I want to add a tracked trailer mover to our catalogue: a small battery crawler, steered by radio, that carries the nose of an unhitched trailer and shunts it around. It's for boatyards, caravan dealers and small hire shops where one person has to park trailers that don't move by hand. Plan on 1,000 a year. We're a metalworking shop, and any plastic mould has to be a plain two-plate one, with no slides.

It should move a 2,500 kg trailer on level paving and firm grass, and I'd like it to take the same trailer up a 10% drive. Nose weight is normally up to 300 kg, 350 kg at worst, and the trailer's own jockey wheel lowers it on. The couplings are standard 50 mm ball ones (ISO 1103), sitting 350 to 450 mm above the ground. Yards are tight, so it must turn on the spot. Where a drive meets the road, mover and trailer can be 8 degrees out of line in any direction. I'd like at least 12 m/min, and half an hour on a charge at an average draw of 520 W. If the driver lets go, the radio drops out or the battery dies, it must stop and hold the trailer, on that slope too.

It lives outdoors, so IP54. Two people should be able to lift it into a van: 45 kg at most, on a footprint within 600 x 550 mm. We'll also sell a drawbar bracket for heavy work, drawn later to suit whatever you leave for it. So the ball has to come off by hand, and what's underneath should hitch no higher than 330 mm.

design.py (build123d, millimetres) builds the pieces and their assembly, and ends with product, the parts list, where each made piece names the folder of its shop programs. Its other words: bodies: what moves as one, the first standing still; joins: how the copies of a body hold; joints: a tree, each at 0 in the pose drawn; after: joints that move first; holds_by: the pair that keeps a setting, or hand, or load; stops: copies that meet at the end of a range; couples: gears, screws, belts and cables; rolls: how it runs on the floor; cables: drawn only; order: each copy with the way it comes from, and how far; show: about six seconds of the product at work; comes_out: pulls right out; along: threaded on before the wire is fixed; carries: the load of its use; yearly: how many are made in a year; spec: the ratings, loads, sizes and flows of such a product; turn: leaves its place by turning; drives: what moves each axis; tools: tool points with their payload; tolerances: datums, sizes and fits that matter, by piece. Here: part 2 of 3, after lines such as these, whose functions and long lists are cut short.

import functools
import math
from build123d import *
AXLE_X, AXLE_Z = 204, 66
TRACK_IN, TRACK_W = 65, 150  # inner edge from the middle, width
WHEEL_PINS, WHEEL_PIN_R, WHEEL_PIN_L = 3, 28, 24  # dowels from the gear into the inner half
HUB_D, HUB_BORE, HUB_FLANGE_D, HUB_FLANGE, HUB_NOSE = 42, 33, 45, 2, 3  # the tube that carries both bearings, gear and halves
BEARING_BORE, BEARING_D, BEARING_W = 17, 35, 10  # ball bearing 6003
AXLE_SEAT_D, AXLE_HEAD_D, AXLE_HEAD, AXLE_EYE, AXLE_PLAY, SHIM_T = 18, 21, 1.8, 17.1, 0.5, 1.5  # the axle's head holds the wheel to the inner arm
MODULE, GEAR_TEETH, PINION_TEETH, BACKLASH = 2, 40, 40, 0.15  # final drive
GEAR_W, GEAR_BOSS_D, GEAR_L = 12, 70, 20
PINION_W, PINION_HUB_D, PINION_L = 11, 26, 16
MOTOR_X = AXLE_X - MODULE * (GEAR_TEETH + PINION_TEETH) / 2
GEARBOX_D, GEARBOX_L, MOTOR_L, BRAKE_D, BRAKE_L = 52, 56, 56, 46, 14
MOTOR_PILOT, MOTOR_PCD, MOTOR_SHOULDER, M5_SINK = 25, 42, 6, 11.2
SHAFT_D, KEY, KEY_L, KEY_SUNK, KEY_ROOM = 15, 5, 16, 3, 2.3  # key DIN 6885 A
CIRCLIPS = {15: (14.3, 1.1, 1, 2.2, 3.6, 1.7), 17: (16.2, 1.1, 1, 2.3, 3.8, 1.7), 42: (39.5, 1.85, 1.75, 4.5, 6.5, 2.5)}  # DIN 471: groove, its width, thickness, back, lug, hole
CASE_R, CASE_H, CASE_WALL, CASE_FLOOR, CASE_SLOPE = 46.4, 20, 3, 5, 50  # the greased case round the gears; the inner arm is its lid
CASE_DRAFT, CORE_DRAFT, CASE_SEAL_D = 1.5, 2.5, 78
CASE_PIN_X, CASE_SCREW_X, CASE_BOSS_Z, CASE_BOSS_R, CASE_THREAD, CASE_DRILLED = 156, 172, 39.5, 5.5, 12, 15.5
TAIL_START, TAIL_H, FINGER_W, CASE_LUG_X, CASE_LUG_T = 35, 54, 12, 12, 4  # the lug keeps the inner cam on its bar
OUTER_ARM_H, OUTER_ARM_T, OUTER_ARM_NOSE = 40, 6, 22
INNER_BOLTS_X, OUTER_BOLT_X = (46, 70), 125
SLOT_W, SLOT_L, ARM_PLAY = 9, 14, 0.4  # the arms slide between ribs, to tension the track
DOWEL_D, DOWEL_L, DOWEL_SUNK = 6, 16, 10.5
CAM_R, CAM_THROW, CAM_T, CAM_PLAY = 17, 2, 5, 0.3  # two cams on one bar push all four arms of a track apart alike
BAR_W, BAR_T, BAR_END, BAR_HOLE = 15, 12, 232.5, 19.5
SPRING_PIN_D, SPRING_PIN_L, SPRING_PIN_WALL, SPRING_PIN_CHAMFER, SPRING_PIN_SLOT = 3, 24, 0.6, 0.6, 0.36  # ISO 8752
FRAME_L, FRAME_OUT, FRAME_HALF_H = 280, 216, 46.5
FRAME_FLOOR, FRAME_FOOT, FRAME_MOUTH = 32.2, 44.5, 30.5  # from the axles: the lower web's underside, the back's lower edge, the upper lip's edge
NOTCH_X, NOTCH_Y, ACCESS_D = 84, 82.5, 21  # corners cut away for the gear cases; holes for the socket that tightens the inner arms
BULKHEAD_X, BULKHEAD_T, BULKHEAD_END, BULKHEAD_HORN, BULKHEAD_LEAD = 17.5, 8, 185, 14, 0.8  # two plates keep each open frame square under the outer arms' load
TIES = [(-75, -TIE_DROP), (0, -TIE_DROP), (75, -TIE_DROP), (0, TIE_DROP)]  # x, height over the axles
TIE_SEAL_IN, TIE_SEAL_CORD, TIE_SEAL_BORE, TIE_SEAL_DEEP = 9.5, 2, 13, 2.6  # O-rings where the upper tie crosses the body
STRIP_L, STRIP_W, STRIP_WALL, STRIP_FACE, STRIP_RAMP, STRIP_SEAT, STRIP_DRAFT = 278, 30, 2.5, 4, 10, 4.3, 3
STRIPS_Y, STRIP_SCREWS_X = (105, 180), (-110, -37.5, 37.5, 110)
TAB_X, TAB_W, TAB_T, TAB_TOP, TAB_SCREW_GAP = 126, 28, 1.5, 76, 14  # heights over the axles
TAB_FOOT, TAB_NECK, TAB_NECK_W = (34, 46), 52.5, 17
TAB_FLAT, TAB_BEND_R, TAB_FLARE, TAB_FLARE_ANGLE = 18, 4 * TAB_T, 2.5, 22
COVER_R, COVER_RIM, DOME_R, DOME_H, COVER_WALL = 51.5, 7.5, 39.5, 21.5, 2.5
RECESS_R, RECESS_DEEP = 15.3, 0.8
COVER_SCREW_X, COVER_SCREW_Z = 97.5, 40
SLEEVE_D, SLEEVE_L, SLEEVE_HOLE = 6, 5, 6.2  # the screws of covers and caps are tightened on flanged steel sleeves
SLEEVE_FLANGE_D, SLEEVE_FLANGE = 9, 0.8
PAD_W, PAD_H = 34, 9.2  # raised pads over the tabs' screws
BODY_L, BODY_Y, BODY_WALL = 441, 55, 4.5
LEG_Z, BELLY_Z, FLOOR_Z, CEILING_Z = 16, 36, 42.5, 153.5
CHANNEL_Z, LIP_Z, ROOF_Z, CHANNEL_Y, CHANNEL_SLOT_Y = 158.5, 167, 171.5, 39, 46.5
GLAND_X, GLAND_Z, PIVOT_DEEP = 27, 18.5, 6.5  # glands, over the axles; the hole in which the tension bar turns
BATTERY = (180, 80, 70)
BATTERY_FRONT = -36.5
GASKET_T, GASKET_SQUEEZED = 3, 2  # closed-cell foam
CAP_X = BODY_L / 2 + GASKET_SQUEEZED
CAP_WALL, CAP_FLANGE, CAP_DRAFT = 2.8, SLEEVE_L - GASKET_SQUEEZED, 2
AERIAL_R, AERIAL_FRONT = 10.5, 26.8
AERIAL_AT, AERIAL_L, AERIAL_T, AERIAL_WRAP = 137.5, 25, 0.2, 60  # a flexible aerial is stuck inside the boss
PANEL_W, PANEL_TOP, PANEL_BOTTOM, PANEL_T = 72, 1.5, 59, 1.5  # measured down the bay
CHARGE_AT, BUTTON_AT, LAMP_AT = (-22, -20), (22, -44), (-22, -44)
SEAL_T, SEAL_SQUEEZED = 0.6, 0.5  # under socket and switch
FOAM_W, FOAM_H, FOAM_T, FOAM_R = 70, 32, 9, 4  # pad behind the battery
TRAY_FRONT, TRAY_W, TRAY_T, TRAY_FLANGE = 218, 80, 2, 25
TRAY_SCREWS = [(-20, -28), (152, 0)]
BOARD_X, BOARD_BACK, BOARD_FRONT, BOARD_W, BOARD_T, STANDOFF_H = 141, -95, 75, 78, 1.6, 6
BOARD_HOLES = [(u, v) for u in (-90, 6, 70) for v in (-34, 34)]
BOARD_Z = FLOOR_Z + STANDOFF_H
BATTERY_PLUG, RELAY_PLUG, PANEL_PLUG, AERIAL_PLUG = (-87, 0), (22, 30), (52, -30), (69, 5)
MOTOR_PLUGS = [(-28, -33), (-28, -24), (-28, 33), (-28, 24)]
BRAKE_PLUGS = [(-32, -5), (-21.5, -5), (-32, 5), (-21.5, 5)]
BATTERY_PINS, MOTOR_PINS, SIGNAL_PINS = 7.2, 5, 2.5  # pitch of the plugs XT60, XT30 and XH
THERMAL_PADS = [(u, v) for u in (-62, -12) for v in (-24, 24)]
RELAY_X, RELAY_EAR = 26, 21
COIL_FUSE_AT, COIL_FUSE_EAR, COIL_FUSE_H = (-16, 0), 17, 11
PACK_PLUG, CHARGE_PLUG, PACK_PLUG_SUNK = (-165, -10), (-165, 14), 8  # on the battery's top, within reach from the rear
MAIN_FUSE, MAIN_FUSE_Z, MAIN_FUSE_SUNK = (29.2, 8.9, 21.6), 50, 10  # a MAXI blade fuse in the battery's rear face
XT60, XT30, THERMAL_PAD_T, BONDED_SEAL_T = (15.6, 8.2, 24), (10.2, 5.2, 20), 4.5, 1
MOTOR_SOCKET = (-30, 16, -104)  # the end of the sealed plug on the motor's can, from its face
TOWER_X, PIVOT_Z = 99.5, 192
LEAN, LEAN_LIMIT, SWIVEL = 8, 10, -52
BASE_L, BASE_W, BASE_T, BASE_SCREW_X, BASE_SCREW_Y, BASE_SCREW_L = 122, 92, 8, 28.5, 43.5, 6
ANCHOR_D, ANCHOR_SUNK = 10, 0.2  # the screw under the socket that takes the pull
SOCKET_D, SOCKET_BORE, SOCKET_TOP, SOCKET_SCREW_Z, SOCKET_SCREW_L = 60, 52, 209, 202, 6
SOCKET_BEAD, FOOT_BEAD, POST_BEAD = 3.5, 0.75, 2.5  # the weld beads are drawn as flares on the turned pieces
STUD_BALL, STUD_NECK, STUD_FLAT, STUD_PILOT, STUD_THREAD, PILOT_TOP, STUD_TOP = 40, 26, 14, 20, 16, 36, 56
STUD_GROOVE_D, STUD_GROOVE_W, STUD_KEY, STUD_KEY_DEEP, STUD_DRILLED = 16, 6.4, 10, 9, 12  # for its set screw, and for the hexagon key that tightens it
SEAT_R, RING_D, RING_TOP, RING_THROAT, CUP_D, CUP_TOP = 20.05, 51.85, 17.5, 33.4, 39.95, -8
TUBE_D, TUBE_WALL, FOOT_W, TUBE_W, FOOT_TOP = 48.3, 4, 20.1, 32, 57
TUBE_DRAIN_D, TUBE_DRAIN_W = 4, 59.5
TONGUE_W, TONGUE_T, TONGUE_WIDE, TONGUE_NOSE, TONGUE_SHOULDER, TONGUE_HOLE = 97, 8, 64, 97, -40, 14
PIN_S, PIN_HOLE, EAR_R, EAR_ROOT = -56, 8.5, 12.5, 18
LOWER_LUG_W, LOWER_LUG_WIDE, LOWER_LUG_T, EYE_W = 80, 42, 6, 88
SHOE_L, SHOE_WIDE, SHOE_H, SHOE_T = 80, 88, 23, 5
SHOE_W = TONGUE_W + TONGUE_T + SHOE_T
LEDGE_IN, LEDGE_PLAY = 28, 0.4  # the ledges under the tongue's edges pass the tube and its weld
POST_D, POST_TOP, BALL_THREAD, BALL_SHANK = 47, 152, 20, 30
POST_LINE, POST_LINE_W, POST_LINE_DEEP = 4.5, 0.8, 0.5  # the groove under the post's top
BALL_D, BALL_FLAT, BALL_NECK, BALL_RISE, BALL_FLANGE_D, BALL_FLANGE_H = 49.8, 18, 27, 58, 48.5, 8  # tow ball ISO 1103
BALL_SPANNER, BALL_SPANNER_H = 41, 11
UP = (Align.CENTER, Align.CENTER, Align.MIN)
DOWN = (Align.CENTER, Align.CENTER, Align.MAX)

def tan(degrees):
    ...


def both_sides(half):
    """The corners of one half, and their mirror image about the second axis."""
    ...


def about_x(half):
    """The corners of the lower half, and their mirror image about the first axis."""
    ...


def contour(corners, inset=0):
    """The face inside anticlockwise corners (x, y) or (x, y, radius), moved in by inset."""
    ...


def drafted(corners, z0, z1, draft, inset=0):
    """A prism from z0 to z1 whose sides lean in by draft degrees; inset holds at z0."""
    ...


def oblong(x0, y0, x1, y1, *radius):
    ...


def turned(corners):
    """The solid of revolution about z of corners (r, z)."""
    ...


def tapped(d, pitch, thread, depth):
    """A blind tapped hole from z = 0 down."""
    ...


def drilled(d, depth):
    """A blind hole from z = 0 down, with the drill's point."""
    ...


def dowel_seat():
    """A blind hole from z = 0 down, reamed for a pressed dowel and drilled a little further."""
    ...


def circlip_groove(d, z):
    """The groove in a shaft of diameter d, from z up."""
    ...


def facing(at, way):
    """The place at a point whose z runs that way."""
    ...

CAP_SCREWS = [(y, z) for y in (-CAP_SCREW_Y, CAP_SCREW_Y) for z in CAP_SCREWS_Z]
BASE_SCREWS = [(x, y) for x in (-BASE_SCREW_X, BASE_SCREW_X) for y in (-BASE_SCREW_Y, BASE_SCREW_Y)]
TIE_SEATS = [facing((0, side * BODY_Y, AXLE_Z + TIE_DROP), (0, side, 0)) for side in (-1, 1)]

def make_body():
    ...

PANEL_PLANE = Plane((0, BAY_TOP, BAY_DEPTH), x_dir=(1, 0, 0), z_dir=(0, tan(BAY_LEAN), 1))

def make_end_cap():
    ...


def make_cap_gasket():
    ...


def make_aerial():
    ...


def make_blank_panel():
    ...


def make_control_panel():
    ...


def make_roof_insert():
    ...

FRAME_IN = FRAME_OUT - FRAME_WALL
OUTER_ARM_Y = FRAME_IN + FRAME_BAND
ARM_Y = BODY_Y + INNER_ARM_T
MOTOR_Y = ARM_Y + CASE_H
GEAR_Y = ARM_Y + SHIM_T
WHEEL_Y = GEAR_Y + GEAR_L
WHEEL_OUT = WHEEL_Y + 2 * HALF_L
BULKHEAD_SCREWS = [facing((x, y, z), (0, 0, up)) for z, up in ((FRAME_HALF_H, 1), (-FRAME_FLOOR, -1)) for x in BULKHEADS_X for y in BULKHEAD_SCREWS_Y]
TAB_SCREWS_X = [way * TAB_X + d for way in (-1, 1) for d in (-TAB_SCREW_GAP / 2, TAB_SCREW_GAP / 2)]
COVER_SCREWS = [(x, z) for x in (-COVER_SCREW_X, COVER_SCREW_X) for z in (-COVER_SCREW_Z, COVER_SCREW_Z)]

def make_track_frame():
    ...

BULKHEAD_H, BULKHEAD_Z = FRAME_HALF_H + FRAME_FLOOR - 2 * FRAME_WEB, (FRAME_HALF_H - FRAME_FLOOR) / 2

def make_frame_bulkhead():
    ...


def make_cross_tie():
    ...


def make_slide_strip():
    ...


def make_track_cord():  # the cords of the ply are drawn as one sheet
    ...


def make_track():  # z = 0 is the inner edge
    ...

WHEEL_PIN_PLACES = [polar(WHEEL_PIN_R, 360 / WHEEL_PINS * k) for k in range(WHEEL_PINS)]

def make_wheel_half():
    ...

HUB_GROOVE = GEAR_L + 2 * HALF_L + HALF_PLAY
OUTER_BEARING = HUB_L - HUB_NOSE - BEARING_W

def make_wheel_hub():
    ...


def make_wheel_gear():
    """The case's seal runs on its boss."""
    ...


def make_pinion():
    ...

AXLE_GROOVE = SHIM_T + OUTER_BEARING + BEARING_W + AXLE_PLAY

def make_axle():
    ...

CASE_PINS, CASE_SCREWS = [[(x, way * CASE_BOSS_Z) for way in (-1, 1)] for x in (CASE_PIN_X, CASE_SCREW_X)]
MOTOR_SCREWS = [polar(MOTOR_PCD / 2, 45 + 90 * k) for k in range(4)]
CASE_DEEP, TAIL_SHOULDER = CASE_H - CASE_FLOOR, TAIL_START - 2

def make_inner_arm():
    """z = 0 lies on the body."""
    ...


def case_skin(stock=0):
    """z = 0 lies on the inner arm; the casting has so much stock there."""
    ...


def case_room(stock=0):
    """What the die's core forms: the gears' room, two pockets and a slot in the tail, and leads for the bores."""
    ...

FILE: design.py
def make_gear_case():
    with BuildPart() as case:
        add(case_skin())
        add(case_room(), mode=Mode.SUBTRACT)
        for x, d in ((AXLE_X, CASE_SEAL_D), (MOTOR_X, MOTOR_PILOT)):
            with Locations((x, 0, CASE_DEEP)):
                Cylinder(d / 2, CASE_FLOOR, align=UP, mode=Mode.SUBTRACT)
        with Locations(*[facing((MOTOR_X + x, y, CASE_DEEP), (0, 0, -1)) for x, y in MOTOR_SCREWS]):
            CounterSinkHole(2.75, M5_SINK / 2, CASE_FLOOR, 90)
        for places, hole in ((CASE_PINS, dowel_seat()), (CASE_SCREWS, tapped(5, 0.8, CASE_THREAD, CASE_DRILLED))):
            with Locations(*[facing((x, y, 0), (0, 0, -1)) for x, y in places]):
                add(hole, mode=Mode.SUBTRACT)
    return case.part


def make_outer_arm():
    """It carries the axle's outer end, which is free to slide in it."""
    nose, h = AXLE_X + OUTER_ARM_NOSE, OUTER_ARM_H / 2
    with BuildPart() as arm:
        with BuildSketch():
            add(contour(about_x([(CAM_R, -FINGER_W / 2, 1), (CAM_R + 5, -FINGER_W / 2, 1.5), (CAM_R + 11, -h, 2), (nose - 9, -h, 2), (nose, -h + 9, 2)])))
            with Locations((OUTER_BOLT_X, 0)):
                SlotOverall(SLOT_L, SLOT_W, mode=Mode.SUBTRACT)
            with Locations((sum(INNER_BOLTS_X) / 2, 0)):  # the socket for the inner arm's bolts passes here
                SlotCenterToCenter(INNER_BOLTS_X[1] - INNER_BOLTS_X[0] + SLOT_L - SLOT_W, ACCESS_D, mode=Mode.SUBTRACT)
            with Locations((AXLE_X, 0)):
                Circle(AXLE_EYE / 2, mode=Mode.SUBTRACT)
        extrude(amount=OUTER_ARM_T)
    return arm.part


def make_tension_cam():
    """Two eccentric half rounds; turned clockwise, they push the front and the rear arm apart, and they lock themselves."""
    with BuildPart() as cam:
        with BuildSketch():
            with BuildLine():
                for way in (-1, 1):
                    ThreePointArc((0, way * (CAM_THROW - CAM_R)), (way * CAM_R, way * CAM_THROW), (0, way * (CAM_THROW + CAM_R)))
                    Line((0, way * (CAM_R + CAM_THROW)), (0, way * (CAM_R - CAM_THROW)))
            make_face()
            Rectangle(BAR_W + CAM_PLAY, BAR_T + CAM_PLAY, mode=Mode.SUBTRACT)
        extrude(amount=CAM_T)
    return cam.part


# The tension bar has z as the product's y; one pin lies inside the frame's back, the other outside the outer cam.
BAR_START = BODY_Y + CAM_PLAY
BAR_PINS = (FRAME_IN - SPRING_PIN_D / 2 - 0.6, OUTER_ARM_Y + CAM_T + CAM_PLAY + SPRING_PIN_D / 2 + 0.2)


def make_tension_bar():
    """A 12 mm spanner turns its outer end."""
    with BuildPart() as bar:
        with Locations((0, 0, BAR_START)):
            Box(BAR_W, BAR_T, BAR_END - BAR_START, align=UP)
        with Locations(facing((0, 0, BAR_START), (0, 0, -1))):
            add(dowel_seat(), mode=Mode.SUBTRACT)
        with Locations(*[(0, 0, z) for z in BAR_PINS]):
            Cylinder(SPRING_PIN_D / 2, BAR_T, rotation=(90, 0, 0), mode=Mode.SUBTRACT)
    return bar.part


def tab_outline(edge):
    """Foot, neck and a head that reaches edge to each side."""
    with BuildSketch() as outline:
        add(contour(both_sides([(TAB_W / 2, TAB_FOOT[0], 1.5), (TAB_W / 2, TAB_FOOT[1], 1.5), (TAB_NECK_W / 2, TAB_FOOT[1], 1), (TAB_NECK_W / 2, TAB_NECK), (edge, TAB_NECK), (edge, TAB_TOP)])))
        with Locations((-TAB_SCREW_GAP / 2, COVER_SCREW_Z), (TAB_SCREW_GAP / 2, COVER_SCREW_Z)):
            Circle(2.25, mode=Mode.SUBTRACT)
    return outline.sketch


def make_guide_tab():
    """It keeps the upper run of the track in line; both edges flare away from the track."""
    edge = TAB_FLAT / 2
    with BuildPart() as tab:
        extrude(tab_outline(edge), amount=TAB_T)
        with BuildPart() as flare:
            with BuildSketch(Plane.YZ.offset(edge)):
                add(contour(oblong(TAB_NECK, 0, TAB_TOP, TAB_T)))
            revolve(axis=Axis((edge, 0, TAB_T + TAB_BEND_R), (0, -1, 0)), revolution_arc=TAB_FLARE_ANGLE)
            extrude(flare.faces().filter_by(GeomType.PLANE).sort_by(Axis.X)[-1], amount=TAB_FLARE)
            mirror(about=Plane.YZ)
    return tab.part


def swept_round_axles(profile):
    """The solid that a half section (r, z) gives round both axles and between them."""
    with BuildPart() as solid:
        with BuildSketch(Plane.YZ.offset(-AXLE_X)):
            add(profile)
            mirror(about=Plane.YZ)
        extrude(amount=2 * AXLE_X)
        for way in (-1, 1):
            with BuildSketch(Plane.YZ.offset(way * AXLE_X)):
                add(profile)
            revolve(axis=Axis((way * AXLE_X, 0, 0), (0, 0, -way)), revolution_arc=180)
    return solid.part


def cover_profile(wall=0):
    floor, low = DOME_H - RECESS_DEEP - wall, -1 if wall else 0
    with BuildSketch() as profile:
        with BuildLine():
            Polyline((0, floor), (0, low), (COVER_R - wall, low), (COVER_R - wall - 0.3, COVER_RIM - wall), (DOME_R - 0.5 * wall, COVER_RIM - wall))
            if wall:
                ThreePointArc((DOME_R - 0.5 * wall, COVER_RIM - wall), (28.5 - 0.5 * wall, 16.8 - 0.9 * wall), (RECESS_R + 3, floor))
                Line((RECESS_R + 3, floor), (0, floor))
            else:
                ThreePointArc((DOME_R, COVER_RIM), (28.5, 16.8), (RECESS_R + 0.6, DOME_H))
                Polyline((RECESS_R + 0.6, DOME_H), (RECESS_R, floor), (0, floor))
        make_face()
        fillet(profile.vertices().sort_by(Axis.X)[-2], 0.6 if wall else 2)
        fillet(profile.vertices().sort_by_distance((DOME_R, COVER_RIM - wall))[0], 1 + wall)
    return profile.sketch


COVER_HOLE = SLEEVE_HOLE + 0.3  # the long cover grows in the sun


def cover_skin():
    with BuildPart() as skin:
        add(swept_round_axles(cover_profile()))
        for x in (-TAB_X, TAB_X):
            add(drafted(oblong(x - PAD_W / 2, 30, x + PAD_W / 2, COVER_R + 0.5, 1.5), 0, PAD_H, 2))
        with Locations(*COVER_SCREWS):
            add(turned([(0, 0), (COVER_HOLE / 2, 0), (COVER_HOLE / 2, SLEEVE_L), (5, SLEEVE_L), (5.4, DOME_H), (0, DOME_H)]), mode=Mode.SUBTRACT)
    return skin.part


def cover_room():
    with BuildPart() as room:
        add(swept_round_axles(cover_profile(COVER_WALL)))
        for x in (-TAB_X, TAB_X):
            add(drafted(oblong(x - PAD_W / 2, 30, x + PAD_W / 2, COVER_R - 0.3, 3), -1, PAD_H - COVER_WALL, 2, COVER_WALL))
            add(drafted(oblong(x - TAB_NECK_W / 2 - 1.3, 40, x + TAB_NECK_W / 2 + 1.3, COVER_R + 3), -1, TAB_T + 0.5, 5))  # the tab's neck passes here
        with Locations(*[(x, z, -1) for x, z in COVER_SCREWS]):
            Cone(6.9, 7.4, DOME_H, align=UP, mode=Mode.SUBTRACT)
    return room.part


def make_side_cover():
    with BuildPart() as cover:
        add(cover_skin())
        add(cover_room(), mode=Mode.SUBTRACT)
    return cover.part


# ---------------------------------------------------------------- tower and ball adapter

CUP_FLOOR = CHANNEL_Z + BASE_T - PIVOT_Z
SOCKET_H = SOCKET_TOP - CHANNEL_Z - BASE_T
RING_GROOVE = (SOCKET_SCREW_Z - PIVOT_Z - 4.1, SOCKET_SCREW_Z - PIVOT_Z + 4.1)
RING_GROOVE_D = SOCKET_D - 2 * SOCKET_SCREW_L
FOOT_EDGE_W = FOOT_W + (TUBE_D - STUD_NECK) / 2 * tan(LEAN_LIMIT)  # the foot's cone lies flat on the ring's top at the end of the tilt
FOOT_SCREW_W = (FOOT_EDGE_W + TUBE_W) / 2
FOOT_SPIGOT_D = TUBE_D - 2 * TUBE_WALL - 0.3
ANCHOR_HOLE, ANCHOR_SINK = ANCHOR_D + 1, 2.24 * ANCHOR_D + 2 * ANCHOR_SUNK


def make_base_plate():
    """The four screws in the roof's lips press it into its channel."""
    with BuildPart() as plate:
        with BuildSketch():
            RectangleRounded(BASE_L, BASE_W, 2)
        extrude(amount=BASE_T)
        with Locations((0, 0, BASE_T)):
            CounterSinkHole(ANCHOR_HOLE / 2, ANCHOR_SINK / 2, BASE_T, 90)
    return plate.part


def make_socket():
    outer, inner, bead = SOCKET_D / 2, SOCKET_BORE / 2, SOCKET_BEAD
    with BuildPart() as socket:
        add(turned([(inner, 0), (outer + bead, 0), (outer + bead, 0.5), (outer, bead + 0.5, 3), (outer, SOCKET_H - 0.8), (outer - 0.8, SOCKET_H), (inner + 0.3, SOCKET_H), (inner, SOCKET_H - 0.3)]))
        with Locations((0, 0, SOCKET_H - SOCKET_TOP + SOCKET_SCREW_Z)), PolarLocations(inner, 4):
            Cylinder(4, 12, rotation=(0, 90, 0), mode=Mode.SUBTRACT)
    return socket.part


def make_thrust_cup():
    r = CUP_D / 2
    with BuildPart() as cup:
        add(turned([(STUD_FLAT / 2, CUP_FLOOR), (r, CUP_FLOOR), (r, CUP_TOP - 0.5), (r - 0.5, CUP_TOP), (STUD_FLAT / 2, CUP_TOP)]))  # the hole holds grease
        Sphere(SEAT_R, mode=Mode.SUBTRACT)
    return cup.part


RING_THROAT_W = math.sqrt(SEAT_R**2 - (RING_THROAT / 2) ** 2)


def make_retaining_ring():
    """The foot leans on its top and the ball pulls up under its throat, so the set screws carry neither; its skirt stands on the base plate and leads the tilt into the socket."""
    r, groove = RING_D / 2, RING_GROOVE_D / 2
    with BuildPart() as ring:
        add(turned([(SEAT_R + 0.5, CUP_FLOOR), (r - 0.5, CUP_FLOOR), (r, CUP_FLOOR + 0.5), (r, RING_GROOVE[0]), (groove, RING_GROOVE[0]), (groove, RING_GROOVE[1]), (r, RING_GROOVE[1]),
                    (r, RING_TOP - 0.3), (r - 0.3, RING_TOP), (RING_THROAT / 2 + 1.5, RING_TOP), (RING_THROAT / 2, RING_THROAT_W), (RING_THROAT / 2 - 2, 0), (SEAT_R, 0), (SEAT_R, CUP_FLOOR + 0.5)]))
        Sphere(SEAT_R, mode=Mode.SUBTRACT)
    return ring.part


STUD_BOTTOM = -math.sqrt(STUD_BALL**2 - STUD_FLAT**2) / 2
STUD_GROOVE = (FOOT_SCREW_W - STUD_GROOVE_W / 2, FOOT_SCREW_W + STUD_GROOVE_W / 2)


def make_ball_stud():
    thread, pilot, end = STUD_THREAD / 2, STUD_PILOT / 2 - 0.04, PILOT_TOP - 1
    with BuildPart() as stud:
        Sphere(STUD_BALL / 2)
        split(bisect_by=Plane.XY.offset(STUD_BOTTOM))
        add(turned([(0, 0), (STUD_NECK / 2, 0), (STUD_NECK / 2, FOOT_W), (pilot, FOOT_W), (pilot, end - 0.5), (pilot - 0.5, end), (thread - 1.5, end),
                    (thread - 1.5, end + 4), (thread, end + 4), (thread, STUD_TOP - 1.5), (thread - 1.5, STUD_TOP), (0, STUD_TOP)]))
        fillet([e for e in stud.edges().filter_by(GeomType.CIRCLE) if abs(e.radius - STUD_NECK / 2) < 0.01 and e.arc_center.Z < FOOT_W - 1], 3)
        add(turned(oblong(STUD_GROOVE_D / 2, STUD_GROOVE[0], STUD_NECK / 2, STUD_GROOVE[1])), mode=Mode.SUBTRACT)
        with Locations(facing((0, 0, STUD_BOTTOM), (0, 0, -1))):
            add(drilled(STUD_KEY, STUD_DRILLED), mode=Mode.SUBTRACT)
        with Locations((0, 0, STUD_BOTTOM)):
            add(hexagon(STUD_KEY + 0.1, 0, STUD_KEY_DEEP), mode=Mode.SUBTRACT)
    return stud.part


def make_tower_foot():
    r, spigot, pilot = TUBE_D / 2, FOOT_SPIGOT_D / 2, STUD_PILOT / 2
    with BuildPart() as foot:
        add(turned([(pilot + 0.5, FOOT_W), (STUD_NECK / 2, FOOT_W), (r, FOOT_EDGE_W), (r, TUBE_W - 1.7), (r + FOOT_BEAD, TUBE_W - 0.7), (r + FOOT_BEAD, TUBE_W), (spigot, TUBE_W),
                    (spigot, FOOT_TOP - 1), (spigot - 1, FOOT_TOP), (STUD_THREAD / 2, FOOT_TOP), (STUD_THREAD / 2, PILOT_TOP), (pilot, PILOT_TOP), (pilot, FOOT_W + 0.5)]))
        with Locations(facing((0, 0, FOOT_SCREW_W), (0, -1, 0))):
            Cylinder(3, r + 1, align=UP, mode=Mode.SUBTRACT)
    return foot.part


def make_tower_tube():
    with BuildPart() as tube:
        with BuildSketch(Plane.XY.offset(TUBE_W)):
            Circle(TUBE_D / 2)
            Circle(TUBE_D / 2 - TUBE_WALL, mode=Mode.SUBTRACT)
        extrude(amount=TONGUE_W - TUBE_W)
        with Locations(facing((0, 0, TUBE_DRAIN_W), (-1, 0, 0))):  # rain and the plating bath run out here
            Cylinder(TUBE_DRAIN_D / 2, TUBE_D, align=UP, mode=Mode.SUBTRACT)
    return tube.part


def eared(front):
    """An outline that ends at the back in the linch pin's ear; front is the lower half of the rest."""
    with BuildSketch() as outline:
        add(contour(about_x([(PIN_S - EAR_R, -EAR_R, EAR_R), *front])))
        with Locations((PIN_S, 0)):
            Circle(PIN_HOLE / 2, mode=Mode.SUBTRACT)
    return outline.sketch


def make_tongue():
    side = TONGUE_WIDE / 2
    with BuildPart() as tongue:
        with BuildSketch():
            add(eared([(PIN_S + 4, -EAR_R, 6), (TONGUE_SHOULDER + 0.3, -EAR_ROOT, 3), (TONGUE_SHOULDER + 0.3, -side, 2), (42, -side, 120), (TONGUE_NOSE, -19.5, 24)]))
            Circle(TONGUE_HOLE / 2, mode=Mode.SUBTRACT)
        extrude(amount=TONGUE_T)
    return tongue.part


def make_lower_lug():
    side = LOWER_LUG_WIDE / 2
    with BuildPart() as lug:
        with BuildSketch():
            add(eared([(TONGUE_SHOULDER, -EAR_R, 3), (TONGUE_SHOULDER + 3, -side, 3), (-14, -side)]))
            Circle(TUBE_D / 2, mode=Mode.SUBTRACT)
        extrude(amount=LOWER_LUG_T)
    return lug.part


def make_shoe():
    """An upturned channel that lies on the tongue; z = 0 is its ceiling."""
    side, low = SHOE_WIDE / 2, SHOE_T - SHOE_H
    with BuildPart() as shoe:
        with BuildSketch(Plane.YZ):
            add(contour(both_sides([(side - SHOE_T, 0, SHOE_T), (side - SHOE_T, low), (side, low), (side, SHOE_T, 2 * SHOE_T)])))
        extrude(amount=SHOE_L / 2, both=True)
    return shoe.part


LEDGE_TOP = -TONGUE_T - LEDGE_PLAY


def make_shoe_ledge():
    """It takes the lift from the pull into the tongue's edge, and keeps it off the ear."""
    with BuildPart() as ledge:
        Box(SHOE_L, SHOE_WIDE / 2 - SHOE_T - LEDGE_IN, SHOE_T, align=(Align.CENTER, Align.MIN, Align.MIN))
    return ledge.part


def shoe_plate(proud):
    """An end plate has x across the shoe and y = 0 at its ceiling."""
    return contour(both_sides([(SHOE_WIDE / 2, SHOE_T - SHOE_H, 1.5), (SHOE_WIDE / 2, SHOE_T + proud, 3)]))


def make_shoe_mouth():
    with BuildPart() as plate:
        with BuildSketch():
            add(shoe_plate(4))
            add(contour(both_sides([(LEDGE_IN, -SHOE_H), (LEDGE_IN, LEDGE_TOP, 1), (TONGUE_WIDE / 2 + 0.5, LEDGE_TOP, 0.3), (TONGUE_WIDE / 2 + 0.5, 0.2, 0.3)])), mode=Mode.SUBTRACT)
        extrude(amount=SHOE_T)
    return plate.part


def make_shoe_back():
    with BuildPart() as plate:
        with BuildSketch():
            add(shoe_plate(2))
            add(contour(oblong(-EAR_ROOT - 2.5, LEDGE_TOP - 1, EAR_ROOT + 2.5, 0.2, 0.5)), mode=Mode.SUBTRACT)
        extrude(amount=SHOE_T)
    return plate.part


def make_shoe_eye():
    r = EAR_R - 1
    with BuildPart() as eye:
        with BuildSketch():
            add(contour(about_x([(PIN_S - r, -r, r), (-SHOE_L / 2 - SHOE_T, -r)])))
            with Locations((PIN_S, 0)):
                Circle(PIN_HOLE / 2 + 0.25, mode=Mode.SUBTRACT)
        extrude(amount=SHOE_T)
    return eye.part


POST_GROOVE = (POST_TOP - POST_LINE - POST_LINE_W, POST_TOP - POST_LINE)


def post_blank():
    r, bead = POST_D / 2, POST_BEAD
    return turned([(BALL_THREAD / 2, SHOE_W), (r + bead, SHOE_W), (r + bead, SHOE_W + 0.5), (r, SHOE_W + bead + 0.5, 3), (r, POST_TOP - 1), (r - 1, POST_TOP), (BALL_THREAD / 2, POST_TOP)])


def make_ball_post():
    with BuildPart() as post:
        add(post_blank())
        add(turned(oblong(POST_D / 2 - POST_LINE_DEEP, POST_GROOVE[0], POST_D, POST_GROOVE[1])), mode=Mode.SUBTRACT)
    return post.part


BALL_TOP = BALL_RISE + math.sqrt(BALL_D**2 - BALL_FLAT**2) / 2


def tow_ball_blank():
    # z = 0 is the underside of its flange; ball and shank lie in the coupling and the post
    thread, flange = BALL_THREAD / 2, BALL_FLANGE_D / 2
    with BuildPart() as ball:
        with Locations((0, 0, BALL_RISE)):
            Sphere(BALL_D / 2)
        split(bisect_by=Plane.XY.offset(BALL_TOP), keep=Keep.BOTTOM)
        add(turned([(0, -BALL_SHANK), (thread - 2, -BALL_SHANK), (thread, 2 - BALL_SHANK), (thread, -5), (thread - 1.8, -5), (thread - 1.8, 0), (flange - 0.5, 0), (flange, 0.5),
                    (flange, BALL_FLANGE_H), (BALL_NECK / 2, BALL_FLANGE_H + 6, 6), (BALL_NECK / 2, BALL_RISE), (0, BALL_RISE)]))
        fillet([e for e in ball.edges().filter_by(GeomType.CIRCLE) if abs(e.radius - BALL_NECK / 2) < 0.01 and e.arc_center.Z > BALL_RISE / 2], 4)
    return ball.part


def make_tow_ball():
    with BuildPart() as ball:
        add(tow_ball_blank())
        with GridLocations(0, BALL_SPANNER + 10, 1, 2):  # flats for a spanner
            Box(BALL_FLANGE_D, 10, BALL_SPANNER_H, align=UP, mode=Mode.SUBTRACT)
    return ball.part


# ---------------------------------------------------------------- electrics

STUDS = [(RELAY_X, RELAY_EAR), (COIL_FUSE_AT[0] + COIL_FUSE_EAR, COIL_FUSE_AT[1])]
STANDOFFS = [(BOARD_X + u, v) for u, v in BOARD_HOLES]
TRAY_HOLES = [(at, 5.4) for at in TRAY_SCREWS] + [(at, 4) for at in STUDS] + [(at, 4.2) for at in STANDOFFS]


def make_tray():
    """It carries board, relay and the coil's fuse; its flange stops the battery."""
    back = BATTERY_FRONT
    with BuildPart() as tray:
        with BuildSketch(Plane.XZ):
            add(contour([(back, 0, 2 * TRAY_T), (TRAY_FRONT, 0), (TRAY_FRONT, TRAY_T), (back + TRAY_T, TRAY_T, TRAY_T), (back + TRAY_T, TRAY_FLANGE), (back, TRAY_FLANGE)]))
        extrude(amount=TRAY_W / 2, both=True)
        for at, d in TRAY_HOLES:
            with Locations(at):
                Cylinder(d / 2, TRAY_T, align=UP, mode=Mode.SUBTRACT)
    return tray.part


def make_control_board():
    with BuildPart() as board:
        with BuildSketch():
            add(contour(oblong(BOARD_BACK, -BOARD_W / 2, BOARD_FRONT, BOARD_W / 2, 2)))
            with Locations(*BOARD_HOLES):
                Circle(1.6, mode=Mode.SUBTRACT)
            with Locations(BATTERY_PLUG), GridLocations(0, BATTERY_PINS, 1, 2):
                Circle(2.25, mode=Mode.SUBTRACT)
            with Locations(*MOTOR_PLUGS), GridLocations(MOTOR_PINS, 0, 2, 1):
                Circle(1.35, mode=Mode.SUBTRACT)
        extrude(amount=BOARD_T)
    return board.part


def make_battery_pad():
    with BuildPart() as pad:
        with BuildSketch():
            RectangleRounded(FOAM_W, FOAM_H, FOAM_R)
        extrude(amount=FOAM_T)
    return pad.part


def block(length, width, height, radius):
    with BuildPart() as part:
        Box(length, width, height, align=UP)
        fillet(part.edges().filter_by(Axis.Z), radius)
    return part.part


def pack_socket(at):
    return Pos(*at, BATTERY[2] - PACK_PLUG_SUNK) * Rot(0, 0, 90)


FUSE_SOCKET = Pos(MAIN_FUSE_SUNK - BATTERY[0], 0, MAIN_FUSE_Z) * Rot(0, -90, 0) * Rot(0, 0, 90)


def make_main_fuse(less=0):
    with BuildPart() as fuse:
        add(block(MAIN_FUSE[0] - less, MAIN_FUSE[1] - less, MAIN_FUSE[2], 1))
        with GridLocations(16.3, 0, 2, 1):
            Box(8, 0.8, 12.7, align=DOWN)
    return fuse.part


def make_battery():
    with BuildPart() as pack:
        Box(*BATTERY, align=(Align.MAX, Align.CENTER, Align.MIN))
        fillet(pack.edges().filter_by(Axis.X), 1.5)
        for at, (length, width, height) in ((PACK_PLUG, XT60), (CHARGE_PLUG, XT30)):
            with Locations(pack_socket(at)):
                add(keyed_plug(length - 0.05, width - 0.05, height), mode=Mode.SUBTRACT)
        with Locations(FUSE_SOCKET):
            add(make_main_fuse(0.05), mode=Mode.SUBTRACT)
    return pack.part


def make_coil_fuse_holder():
    with BuildPart() as holder:
        add(block(22, 10, COIL_FUSE_H, 1.5))
        with Locations((COIL_FUSE_EAR - 5, 0)):
            add(block(20, 10, 3, 4))
        with Locations((COIL_FUSE_EAR, 0)):
            Cylinder(2.25, 3, align=UP, mode=Mode.SUBTRACT)
    return holder.part


def make_main_relay():
    with BuildPart() as relay:
        add(block(28, 28, 26, 2))
        with Locations((0, RELAY_EAR - 5)):
            add(block(14, 22, 3, 5))
        with Locations((0, RELAY_EAR)):
            Cylinder(2.25, 3, align=UP, mode=Mode.SUBTRACT)
        with Locations((0, -8, 26), (0, 8, 26)):  # load blades in their sleeves
            add(block(11, 4.5, 10, 1))
    return relay.part


def keyed_plug(length, width, height):
    """A socket with its plug in it; one end is bevelled, so that it goes in one way only. On XT60 and XT30 that end is minus."""
    with BuildPart() as plug:
        Box(length, width, height, align=UP)
        chamfer(plug.edges().filter_by(Axis.Z).group_by(Axis.X)[-1], width / 4)
    return plug.part


def make_gearmotor():
    """Gearbox, motor and brake, from the face backward."""
    r, can = GEARBOX_D / 2, -GEARBOX_L - MOTOR_L
    with BuildPart() as motor:
        add(turned([(0, can - BRAKE_L), (BRAKE_D / 2, can - BRAKE_L, 2), (BRAKE_D / 2, can), (r - 0.5, can, 1), (r - 0.5, -GEARBOX_L), (r, -GEARBOX_L), (r, 0, 0.5),
                    (MOTOR_PILOT / 2 - 0.02, 0), (MOTOR_PILOT / 2 - 0.02, 3, 0.5), (9.05, 3), (9.05, -20), (0, -20)]))
        with Locations(*MOTOR_SCREWS):
            Cylinder(2.5, 10, align=DOWN, mode=Mode.SUBTRACT)
        with Locations(facing(MOTOR_SOCKET, (1, 0, 0))):
            Cylinder(6, -MOTOR_SOCKET[0], align=UP)
    return motor.part


def make_gearmotor_shaft():
    r, groove = SHAFT_D / 2, MOTOR_SHOULDER + PINION_L
    with BuildPart() as shaft:
        add(turned([(0, -19.9), (9, -19.9), (9, MOTOR_SHOULDER), (r, MOTOR_SHOULDER), (r, groove + 2), (r - 0.2, groove + 2.2), (0, groove + 2.2)]))
        add(circlip_groove(SHAFT_D, groove), mode=Mode.SUBTRACT)
        with BuildSketch(Plane.YZ.offset(r - KEY_SUNK)):
            with Locations((0, MOTOR_SHOULDER + PINION_L / 2)):
                SlotOverall(KEY_L, KEY, rotation=90)
        extrude(amount=KEY, mode=Mode.SUBTRACT)
    return shaft.part


def make_charging_socket():
    with BuildPart() as socket:
        add(turned([(0, -14), (6, -14), (6, 0), (6.9, 0), (6.9, 2), (3.15, 2), (3.15, -8), (0, -8)]))
        with Locations((0, -4, -14), (0, 0, -14)):
            Box(2.2, 0.4, 4.5, align=DOWN)
    return socket.part


def make_socket_cap():
    with BuildPart() as cap:
        add(turned([(0, -2), (3.25, -2), (3.25, 2), (5, 2), (5, 4.5, 2), (0, 4.5)]))
        with Locations((0, -1, 2)):  # strap and pull tab; the strap is one with the socket's seal, but drawn apart
            add(block(4.5, 20, 1.5, 1))
        with Locations((0, 8, 0)):
            Box(4.5, 1.8, 2.5, align=UP)
    return cap.part


def make_power_button():
    with BuildPart() as body:
        add(turned([(0, -18), (5, -18), (5, -12), (6, -12), (6, 0), (7, 0), (7, 0.7), (6.2, 1.5), (4.6, 1.5), (4.6, -2.6), (0, -2.6)]))
        with Locations((-2.5, 0, -18), (2.5, 0, -18)):
            Box(0.5, 2.2, 5, align=DOWN)
    return body.part


def make_power_nut():
    with BuildPart() as nut:
        with Locations((0, 0, -5)):
            add(hexagon(14, 12.08, 3))
    return nut.part


def make_lamp():
    with BuildPart() as lamp:
        add(turned([(0, 0), (2.9, 0), (2.9, 1), (2.5, 1), (2.5, 3.6, 1), (0, 3.6)]))
        Box(3, 0.5, 4, align=DOWN)
    return lamp.part


# ---------------------------------------------------------------- standard parts

HEADS = {  # across, high, key
    "ISO4762": {4: (7, 4, 3)}, "ISO7380": {3: (5.7, 1.65, 2), 4: (7.6, 2.2, 2.5)},
    "ISO10642": {4: (8.96, 2.48, 2.5), 5: (11.2, 3.1, 3), 10: (22.4, 6.2, 6)}, "ISO4017": {6: (10, 4, 0), 8: (13, 5.3, 0)}, "ISO4026": {6: (6, 0, 3), 8: (8, 0, 4)}}

def hexagon(across, bore, height):
    with BuildPart() as part:
        with BuildSketch():
            RegularPolygon(across / 2, 6, major_radius=False)
            if bore:
                Circle(bore / 2, mode=Mode.SUBTRACT)
        extrude(amount=height)
    return part.part


def screw(standard, d, length):
    across, high, key = HEADS[standard][d]
    r, head, tip = d / 2, across / 2, 1 if d > 8 else min(0.12 * d, 0.6)
    top = {"ISO4762": [(r, 0), (head, 0), (head, 0.9 * high), (0.9 * head, high), (0, high)],
           "ISO7380": [(r, 0), (head, 0), (head, 0.15 * high), (0.66 * head, high, 0.5 * d), (0, high)],
           "ISO10642": [(r, -high), (head, 0), (0, 0)]}.get(standard, [(r, 0), (0, 0)])
    with BuildPart() as part:
        add(turned([(0, -length), (r - tip, -length), (r, tip - length), *top]))
        if key:
            deep = 0.55 * high if high else 0.39 * d
            with Locations((0, 0, top[-1][1] - deep)):
                add(hexagon(key, 0, deep), mode=Mode.SUBTRACT)
        else:
            add(hexagon(across, 0, high))
    return part.part


def ring(bore, outside, height):
    return turned(oblong(bore / 2, 0, outside / 2, height))


def o_ring(bore, cord):
    return Torus((bore + cord) / 2, cord / 2)


def dowel(length):
    r = DOWEL_D / 2
    return turned([(0, 0), (r - 0.6, 0), (r, 0.6), (r, length - 0.6), (r - 0.6, length), (0, length)])


def make_bearing_outer_ring():
    r, w = BEARING_D / 2, BEARING_W
    return turned([(11.6, 0.3), (14.5, 0.3), (14.5, 0), (r, 0, 0.3), (r, w, 0.3), (14.5, w), (14.5, w - 0.3), (11.6, w - 0.3)])


def make_circlip(d):
    groove, _, thickness, back, lug, hole = CIRCLIPS[d]
    inner, gap = groove / 2, 2 * hole
    across = (gap + lug) / 2
    with BuildPart() as clip:
        with BuildSketch():
            with Locations((0, 0.2 * back)):
                Circle(inner + 0.8 * back)
            with Locations((-across, -0.6 * inner), (across, -0.6 * inner)):
                Rectangle(lug, inner + lug, align=(Align.CENTER, Align.MAX))
            Circle(inner + lug, mode=Mode.INTERSECT)
            Circle(inner, mode=Mode.SUBTRACT)
            Rectangle(gap, inner + 2 * lug, align=(Align.CENTER, Align.MAX), mode=Mode.SUBTRACT)
            with GridLocations(2 * across, 0, 2, 1), Locations((0, -math.sqrt((inner + lug / 2) ** 2 - across**2))):
                Circle(hole / 2, mode=Mode.SUBTRACT)
        extrude(amount=thickness)
    return clip.part


def make_spring_pin_pin():
    with BuildPart() as pin:
        with Locations((0, 0, -SPRING_PIN_L / 2)):
            Cylinder(SPRING_PIN_D / 2, SPRING_PIN_L)
            chamfer(pin.edges().filter_by(GeomType.CIRCLE), SPRING_PIN_CHAMFER, 0.5 * SPRING_PIN_WALL)
            Cylinder(SPRING_PIN_D / 2 - SPRING_PIN_WALL, SPRING_PIN_L, mode=Mode.SUBTRACT)
        with Locations((0, -SPRING_PIN_D / 2, -SPRING_PIN_L / 2)):
            Box(SPRING_PIN_SLOT, SPRING_PIN_D, SPRING_PIN_L, mode=Mode.SUBTRACT)
    return pin.part


def make_case_seal():
    """z = 0 is the air side; the lip is drawn a little into the boss that it presses on."""
    lip, r, w = GEAR_BOSS_D / 2, CASE_SEAL_D / 2, CASE_FLOOR
    return turned([(lip + 0.7, 0), (r, 0), (r, w - 0.6), (r - 0.3, w), (r - 1.3, w), (r - 1.3, 1.3), (lip + 1.5, 1.3), (lip + 1, 4.2), (lip + 0.4, 4.2), (lip - 0.2, 3.4), (lip + 0.7, 1.3)])


def make_sleeve():
    bore, r, flange, top = 2.15, SLEEVE_D / 2, SLEEVE_FLANGE_D / 2, SLEEVE_L + SLEEVE_FLANGE
    return turned([(bore, 0), (r, 0), (r, SLEEVE_L), (flange, SLEEVE_L), (flange, top), (bore, top)])


def make_key():
    with BuildPart() as key:
        with BuildSketch():
            SlotOverall(KEY_L, KEY)
        extrude(amount=KEY)
    return key.part


def make_gland():
    with BuildPart() as gland:
        add(turned([(0, -8), (8, -8), (8, 0), (7.6, 0), (7.6, 5.5), (10.6, 5.5), (10.6, 20), (7.6, 25), (0, 25)]))
        add(hexagon(19, 0, 3.5))
        Cylinder(4, 60, mode=Mode.SUBTRACT)
    return gland.part


def make_bonded_seal_lip():
    return turned([(2.25, 0.3), (2.35, -0.15), (2.5, -0.15), (2.7, 0), (2.7, BONDED_SEAL_T), (2.5, BONDED_SEAL_T + 0.15), (2.35, BONDED_SEAL_T + 0.15), (2.25, 0.7)])


def make_lock_nut():
    with BuildPart() as nut:
        add(hexagon(7, 4, 3.2))
        add(turned([(2, 3.2), (3.3, 3.2), (2.8, 5), (2, 5)]))
    return nut.part


LINCH_D, LINCH_L, LINCH_HEAD, LINCH_TALL, LINCH_RING, LINCH_WIRE = 8, 42, 12.5, 10, 48, 3.4  # DIN 11023
LINCH_OUT = (LINCH_HEAD + LINCH_WIRE) / 2
LINCH_DROP = math.sqrt(((LINCH_RING - LINCH_WIRE) / 2) ** 2 - LINCH_OUT**2) + (LINCH_RING - LINCH_WIRE) / 2
LINCH_LEAN = math.degrees(math.asin((LINCH_D + LINCH_WIRE + 0.1) / 2 / LINCH_DROP))


def make_linch_pin():
    r = LINCH_D / 2
    with BuildPart() as pin:
        add(turned([(0, -LINCH_L), (r - 2, -LINCH_L), (r, 4.8 - LINCH_L), (r, 0), (LINCH_HEAD / 2, 0), (LINCH_HEAD / 2, LINCH_TALL, 3), (0, LINCH_TALL)]))
        with Locations((0, 0, LINCH_TALL / 2)):
            Cylinder(LINCH_WIRE / 2 + 0.15, LINCH_HEAD + 1, rotation=(0, 90, 0), mode=Mode.SUBTRACT)
    return pin.part


def make_linch_ring():
    with BuildPart() as wire:
        with BuildLine(Plane.XZ) as path:
            Line((0.5, 0), (LINCH_OUT, 0))
            ThreePointArc((LINCH_OUT, 0), (0, -LINCH_DROP), (-LINCH_OUT, 0))
            Line((-LINCH_OUT, 0), (-0.5, 0))
            fillet([v for v in path.vertices() if abs(v.X) > 1], 1.5 * LINCH_WIRE)
        with BuildSketch(Plane((0.5, 0, 0), z_dir=(1, 0, 0))):
            Circle(LINCH_WIRE / 2)
        sweep(path=path.wires()[0])
    return wire.part


# ---------------------------------------------------------------- places

# Each corner is the left front one, turned: x runs to its end of the machine, y outward, z from the axles.
CORNER_NAMES = ["right front", "right rear", "left front", "left rear"]
CORNER_SIGNS = [(1, -1), (-1, -1), (1, 1), (-1, 1)]
CORNERS = [Pos(0, 0, AXLE_Z) * Rot(*turn) for turn in ((180, 0, 0), (0, 0, 180), (0, 0, 0), (0, 180, 0))]
SIDES = [CORNERS[1], CORNERS[2]]
CAPS = [Rot(0, 0, turn) * Plane.YZ.offset(CAP_X).location for turn in (0, 180)]
PANELS = [cap * PANEL_PLANE.location for cap in CAPS]
CHARGE, BUTTON = [PANELS[0] * Pos(*at, PANEL_T + SEAL_SQUEEZED) for at in (CHARGE_AT, BUTTON_AT)]
LAMP = PANELS[0] * Pos(*LAMP_AT, -1)
PIVOT = Pos(TOWER_X, 0, PIVOT_Z)
TOWER = PIVOT * Rot(0, LEAN, 0) * Rot(0, 0, SWIVEL)
LINCH = TOWER * Pos(PIN_S, 0, TONGUE_W + TONGUE_T) * Rot(0, 0, 90)
BOARD = Pos(BOARD_X, 0, BOARD_Z)
PACK = Pos(BATTERY_FRONT, 0, FLOOR_Z)
WASHER_T = 1.6


def outward(x, y, z=0):
    return Pos(x, y, z) * Rot(-90, 0, 0)


def inward(x, y, z=0):
    return Pos(x, y, z) * Rot(90, 0, 0)


MOTOR_SHAFT = inward(MOTOR_X, MOTOR_Y) * Rot(0, 0, 180 / PINION_TEETH)
PINION = MOTOR_SHAFT * Pos(0, 0, MOTOR_SHOULDER)
STRIPS = [side * Pos(0, y, -FRAME_FLOOR) * Rot(180, 0, 0) for side in SIDES for y in STRIPS_Y]
HUBS = [corner * outward(AXLE_X, GEAR_Y) for corner in CORNERS]
BEARINGS = [hub * Pos(0, 0, z) for hub in HUBS for z in (0, OUTER_BEARING)]
AERIAL = CAPS[0] * Pos(0, AERIAL_AT, AERIAL_FRONT - AERIAL_R) * Rot(0, -90, 0) * Rot(90, 0, 0)
TRACKS = [side * outward(0, TRACK_IN) * Rot(0, 0, 180) for side in SIDES]

if __name__ == "__main__":
    cap, gasket, frame, tie, strip, track, cover, tab = make_end_cap(), make_cap_gasket(), make_track_frame(), make_cross_tie(), make_slide_strip(), make_track(), make_side_cover(), make_guide_tab()
    inner_arm, outer_arm, case, case_seal, axle, bar, cam = make_inner_arm(), make_outer_arm(), make_gear_case(), make_case_seal(), make_axle(), make_tension_bar(), make_tension_cam()
    motor, shaft, pinion, gear, hub, half = make_gearmotor(), make_gearmotor_shaft(), make_pinion(), make_wheel_gear(), make_wheel_hub(), make_wheel_half()
    key, gland, inner_ring, outer_ring = make_key(), make_gland(), ring(BEARING_BORE, 22.8, BEARING_W), make_bearing_outer_ring()
    pinion_clip, axle_clip, hub_clip, spring_pin = make_circlip(SHAFT_D), make_circlip(BEARING_BORE), make_circlip(HUB_D), make_spring_pin_pin()
    shim, washer, short_dowel, wheel_dowel = ring(BEARING_BORE + 0.1, 24, SHIM_T), ring(8.4, 16, WASHER_T), dowel(DOWEL_L), dowel(WHEEL_PIN_L)
    cord, sleeve, brake_plug = make_track_cord(), make_sleeve(), keyed_plug(7.4, 5.8, 10)
    bulkhead, bulkhead_screw = make_frame_bulkhead(), screw("ISO10642", 4, 12)
    tab_screw, tray_screw, strip_screw = screw("ISO4762", 4, 8), screw("ISO4762", 4, 12), screw("ISO7380", 4, 8)
    cap_screw, cover_screw, base_screw, board_screw = screw("ISO4762", 4, 16), screw("ISO7380", 4, 12), screw("ISO7380", 4, BASE_SCREW_L), screw("ISO7380", 3, 6)
    motor_screw, case_screw, socket_screw = screw("ISO10642", 5, 12), screw("ISO10642", 5, 16), screw("ISO4026", 8, SOCKET_SCREW_L)
    inner_bolt, outer_bolt, tie_bolt, lock_nut = screw("ISO4017", 8, 40), screw("ISO4017", 8, 18), screw("ISO4017", 6, 16), make_lock_nut()
    clinch_nut, stud, standoff = turned([(2, -0.9), (2.7, -0.9), (2.7, 0), (3.95, 0), (3.95, 2), (2, 2)]), turned(oblong(0, 0, 2, 12)), ring(3, 4.2, STANDOFF_H)
    motor_plug, thermal_pad, panel_seal = keyed_plug(*XT30), block(18, 20, THERMAL_PAD_T, 1), ring(12, 16, SEAL_T)
    on_board, on_tray = BOARD * Pos(0, 0, BOARD_T), Pos(0, 0, FLOOR_Z + TRAY_T)
    assembly = Compound(children=[
        Pos(0, 0, 0) * make_body(),  # Body-1
        *[place * cap for place in CAPS],  # End cap
        *[place * Pos(0, 0, -GASKET_SQUEEZED) * gasket for place in CAPS],  # Cap gasket
        *[place * Pos(y, z, -GASKET_SQUEEZED) * sleeve for place in CAPS for y, z in CAP_SCREWS],  # Cap sleeve
        *[place * Pos(y, z, CAP_FLANGE + SLEEVE_FLANGE) * cap_screw for place in CAPS for y, z in CAP_SCREWS],  # Cap screw
        PANELS[0] * make_control_panel(),  # Control panel-1
        PANELS[1] * make_blank_panel(),  # Blank panel-1
        PANELS[0] * Pos(*CHARGE_AT, PANEL_T) * panel_seal,  # Socket seal-1
        PANELS[0] * Pos(*BUTTON_AT, PANEL_T) * panel_seal,  # Switch seal-1
        CHARGE * make_charging_socket(),  # Charging socket-1
        CHARGE * make_socket_cap(),  # Charging socket dust cap-1
        PANELS[0] * Pos(*CHARGE_AT, -4.3) * hexagon(14, 12, 4.3),  # Charging socket nut-1
        BUTTON * make_power_button(),  # Power switch-1
        BUTTON * turned([(0, -1), (4.5, -1), (4.5, 1.8, 0.25), (0, 1.8)]),  # Power button-1
        PANELS[0] * Pos(*BUTTON_AT, 2) * make_power_nut(),  # Power switch nut-1
        LAMP * make_lamp(),  # Indicator lamp-1
        AERIAL * make_aerial(),  # Aerial-1
        Pos(0, 0, CHANNEL_Z) * make_roof_insert(),  # Roof insert-1
        *[side * outward(x, BODY_Y, GLAND_Z) * gland for side in SIDES for x in (-GLAND_X, GLAND_X)],  # Cable gland
        *[outward(x, 0, AXLE_Z + z) * tie for x, z in TIES],  # Cross tie
        *[place * Pos(0, 0, -TIE_SEAL_DEEP / 2) * o_ring(TIE_SEAL_IN, TIE_SEAL_CORD) for place in TIE_SEATS],  # Tie seal
        *[side * frame for side in SIDES],  # Track frame
        *[side * Pos(0, 0, BULKHEAD_Z) * Rot(0, turn, 0) * Plane.YZ.offset(-BULKHEAD_X - BULKHEAD_T / 2).location * bulkhead for side in SIDES for turn in (0, 180)],  # Frame bulkhead
        *[side * place * bulkhead_screw for side in SIDES for place in BULKHEAD_SCREWS],  # Bulkhead screw
        *[side * outward(x, FRAME_OUT, z) * tie_bolt for side in SIDES for x, z in TIES],  # Tie bolt
        *[place * strip for place in STRIPS],  # Slide strip
        *[place * Pos(x, 0, STRIP_SEAT) * strip_screw for place in STRIPS for x in STRIP_SCREWS_X],  # Strip screw
        *[corner * outward(0, BODY_Y) * inner_arm for corner in CORNERS],  # Inner arm
        *[corner * outward(0, ARM_Y) * case for corner in CORNERS],  # Gear case
        *[corner * inward(AXLE_X, MOTOR_Y) * case_seal for corner in CORNERS],  # Case seal
        *[corner * inward(x, ARM_Y + DOWEL_SUNK, z) * short_dowel for corner in CORNERS for x, z in CASE_PINS],  # Case dowel
        *[corner * inward(x, BODY_Y, z) * case_screw for corner in CORNERS for x, z in CASE_SCREWS],  # Case screw
        *[corner * outward(x, MOTOR_Y) * washer for corner in CORNERS for x in INNER_BOLTS_X],  # Inner arm washer
        *[corner * outward(x, MOTOR_Y + WASHER_T) * inner_bolt for corner in CORNERS for x in INNER_BOLTS_X],  # Inner arm bolt
        *[corner * inward(MOTOR_X, MOTOR_Y) * motor for corner in CORNERS],  # Gearmotor
        *[corner * MOTOR_SHAFT * shaft for corner in CORNERS],  # Gearmotor shaft
        *[corner * inward(MOTOR_X + x, MOTOR_Y - CASE_FLOOR, z) * motor_screw for corner in CORNERS for x, z in MOTOR_SCREWS],  # Motor screw
        *[corner * PINION * Pos(SHAFT_D / 2 - KEY_SUNK, 0, PINION_L / 2) * Rot(0, 90, 0) * key for corner in CORNERS],  # Key
        *[corner * PINION * pinion for corner in CORNERS],  # Pinion
        *[corner * PINION * Pos(0, 0, PINION_L + 0.05) * pinion_clip for corner in CORNERS],  # Pinion circlip
        *[corner * outward(AXLE_X, ARM_Y) * axle for corner in CORNERS],  # Axle
        *[corner * outward(AXLE_X, ARM_Y) * shim for corner in CORNERS],  # Axle washer
        *[place * inner_ring for place in BEARINGS],  # Wheel bearing inner ring
        *[place * outer_ring for place in BEARINGS],  # Wheel bearing outer ring
        *[corner * outward(AXLE_X, ARM_Y + AXLE_GROOVE + 0.05) * axle_clip for corner in CORNERS],  # Axle circlip
        *[place * hub for place in HUBS],  # Wheel hub
        *[place * gear for place in HUBS],  # Wheel gear
        *[place * Pos(x, y, GEAR_L - WHEEL_PIN_L / 2) * wheel_dowel for place in HUBS for x, y in WHEEL_PIN_PLACES],  # Wheel dowel
        *[corner * place * half for corner in CORNERS for place in (outward(AXLE_X, WHEEL_Y), inward(AXLE_X, WHEEL_OUT))],  # Wheel half
        *[place * Pos(0, 0, HUB_GROOVE + 0.05) * hub_clip for place in HUBS],  # Hub circlip
        *[place * track for place in TRACKS],  # Track
        *[place * cord for place in TRACKS],  # Track cord
        *[corner * outward(0, OUTER_ARM_Y) * outer_arm for corner in CORNERS],  # Outer arm
        *[corner * outward(OUTER_BOLT_X, OUTER_ARM_Y + OUTER_ARM_T) * washer for corner in CORNERS],  # Outer arm washer
        *[corner * outward(OUTER_BOLT_X, OUTER_ARM_Y + OUTER_ARM_T + WASHER_T) * outer_bolt for corner in CORNERS],  # Outer arm bolt
        *[side * outward(0, 0) * bar for side in SIDES],  # Tension bar
        *[side * inward(0, BAR_START + DOWEL_SUNK) * short_dowel for side in SIDES],  # Bar dowel
        *[side * outward(0, y) * cam for side in SIDES for y in (BAR_START + CAM_PLAY, OUTER_ARM_Y + CAM_PLAY)],  # Tension cam
        *[side * Pos(0, y, SPRING_PIN_L / 2) * spring_pin for side in SIDES for y in BAR_PINS],  # Bar spring pin
        *[side * outward(x, FRAME_OUT) * Rot(0, 0, 180) * tab for side in SIDES for x in (-TAB_X, TAB_X)],  # Guide tab
        *[side * outward(x, FRAME_OUT + TAB_T, COVER_SCREW_Z) * tab_screw for side in SIDES for x in TAB_SCREWS_X],  # Tab screw
        *[side * outward(0, FRAME_OUT) * Rot(0, 0, 180) * cover for side in SIDES],  # Side cover
        *[side * outward(x, FRAME_OUT, z) * sleeve for side in SIDES for x, z in COVER_SCREWS],  # Cover sleeve
        *[side * outward(x, FRAME_OUT + SLEEVE_L + SLEEVE_FLANGE, z) * cover_screw for side in SIDES for x, z in COVER_SCREWS],  # Cover screw
        Pos(0, 0, FLOOR_Z) * make_tray(),  # Tray-1
        *[on_tray * Pos(x, y) * clinch_nut for x, y in TRAY_SCREWS],  # Clinch nut
        *[Pos(x, y, BELLY_Z - BONDED_SEAL_T) * ring(5.4, 7, BONDED_SEAL_T) for x, y in TRAY_SCREWS],  # Bonded seal ring
        *[Pos(x, y, BELLY_Z - BONDED_SEAL_T) * make_bonded_seal_lip() for x, y in TRAY_SCREWS],  # Bonded seal lip
        *[Pos(x, y, BELLY_Z - BONDED_SEAL_T) * Rot(180, 0, 0) * tray_screw for x, y in TRAY_SCREWS],  # Tray screw
        *[Pos(x, y, FLOOR_Z) * stud for x, y in STUDS],  # Clinch stud
        *[on_tray * Pos(x, y, 3) * lock_nut for x, y in STUDS],  # Lock nut
        *[Pos(x, y, FLOOR_Z) * standoff for x, y in STANDOFFS],  # Standoff
        *[on_tray * Pos(BOARD_X + u, v) * thermal_pad for u, v in THERMAL_PADS],  # Thermal pad
        BOARD * make_control_board(),  # Control board-1
        *[on_board * Pos(u, v) * board_screw for u, v in BOARD_HOLES],  # Board screw
        on_board * Pos(*BATTERY_PLUG) * Rot(0, 0, 90) * keyed_plug(*XT60),  # Supply plug-1
        *[on_board * Pos(u, v) * motor_plug for u, v in MOTOR_PLUGS],  # Motor plug
        *[on_board * Pos(u, v) * brake_plug for u, v in BRAKE_PLUGS],  # Brake plug
        on_board * Pos(*RELAY_PLUG) * keyed_plug(9.9, 5.8, 10),  # Relay plug-1
        on_board * Pos(*PANEL_PLUG) * keyed_plug(12.4, 5.8, 10),  # Panel plug-1
        on_tray * Pos(*COIL_FUSE_AT) * make_coil_fuse_holder(),  # Coil fuse-1
        on_tray * Pos(RELAY_X, 0) * make_main_relay(),  # Main relay-1
        PACK * make_battery(),  # Battery-1
        PACK * FUSE_SOCKET * make_main_fuse(),  # Main fuse-1
        PACK * pack_socket(PACK_PLUG) * keyed_plug(*XT60),  # Battery plug-1
        PACK * pack_socket(CHARGE_PLUG) * keyed_plug(*XT30),  # Charging plug-1
        Pos(BATTERY_FRONT - BATTERY[0] - FOAM_T, 0, FLOOR_Z + 19) * Plane.YZ.location * make_battery_pad(),  # Battery pad-1
        Pos(TOWER_X, 0, CHANNEL_Z) * make_base_plate(),  # Base plate-1
        *[Pos(TOWER_X + x, y, CHANNEL_Z + BASE_T + BASE_SCREW_L) * base_screw for x, y in BASE_SCREWS],  # Base screw
        Pos(TOWER_X, 0, CHANNEL_Z + BASE_T - ANCHOR_SUNK) * screw("ISO10642", ANCHOR_D, 16),  # Anchor screw-1
        Pos(TOWER_X, 0, CHANNEL_Z + BASE_T) * make_socket(),  # Tower socket-1
        *[Pos(TOWER_X, 0, SOCKET_SCREW_Z) * Rot(0, 0, a) * Pos(SOCKET_D / 2, 0) * Rot(0, 90, 0) * socket_screw for a in (0, 90, 180, 270)],  # Ring set screw
        PIVOT * make_thrust_cup(),  # Thrust cup-1
        PIVOT * make_retaining_ring(),  # Retaining ring-1
        TOWER * make_ball_stud(),  # Ball stud-1
        TOWER * make_tower_foot(),  # Tower foot-1
        TOWER * facing((0, -STUD_GROOVE_D / 2 - 16, FOOT_SCREW_W), (0, -1, 0)) * screw("ISO4026", 6, 16),  # Stud set screw-1
        TOWER * make_tower_tube(),  # Tower tube-1
        TOWER * Pos(0, 0, TONGUE_W) * make_tongue(),  # Tongue-1
        TOWER * Pos(0, 0, LOWER_LUG_W) * make_lower_lug(),  # Lower lug-1
        TOWER * Pos(0, 0, SHOE_W - SHOE_T) * make_shoe(),  # Shoe-1
        *[TOWER * Rot(0, 0, turn) * Pos(0, LEDGE_IN, SHOE_W - 2 * SHOE_T + LEDGE_TOP) * make_shoe_ledge() for turn in (0, 180)],  # Shoe ledge
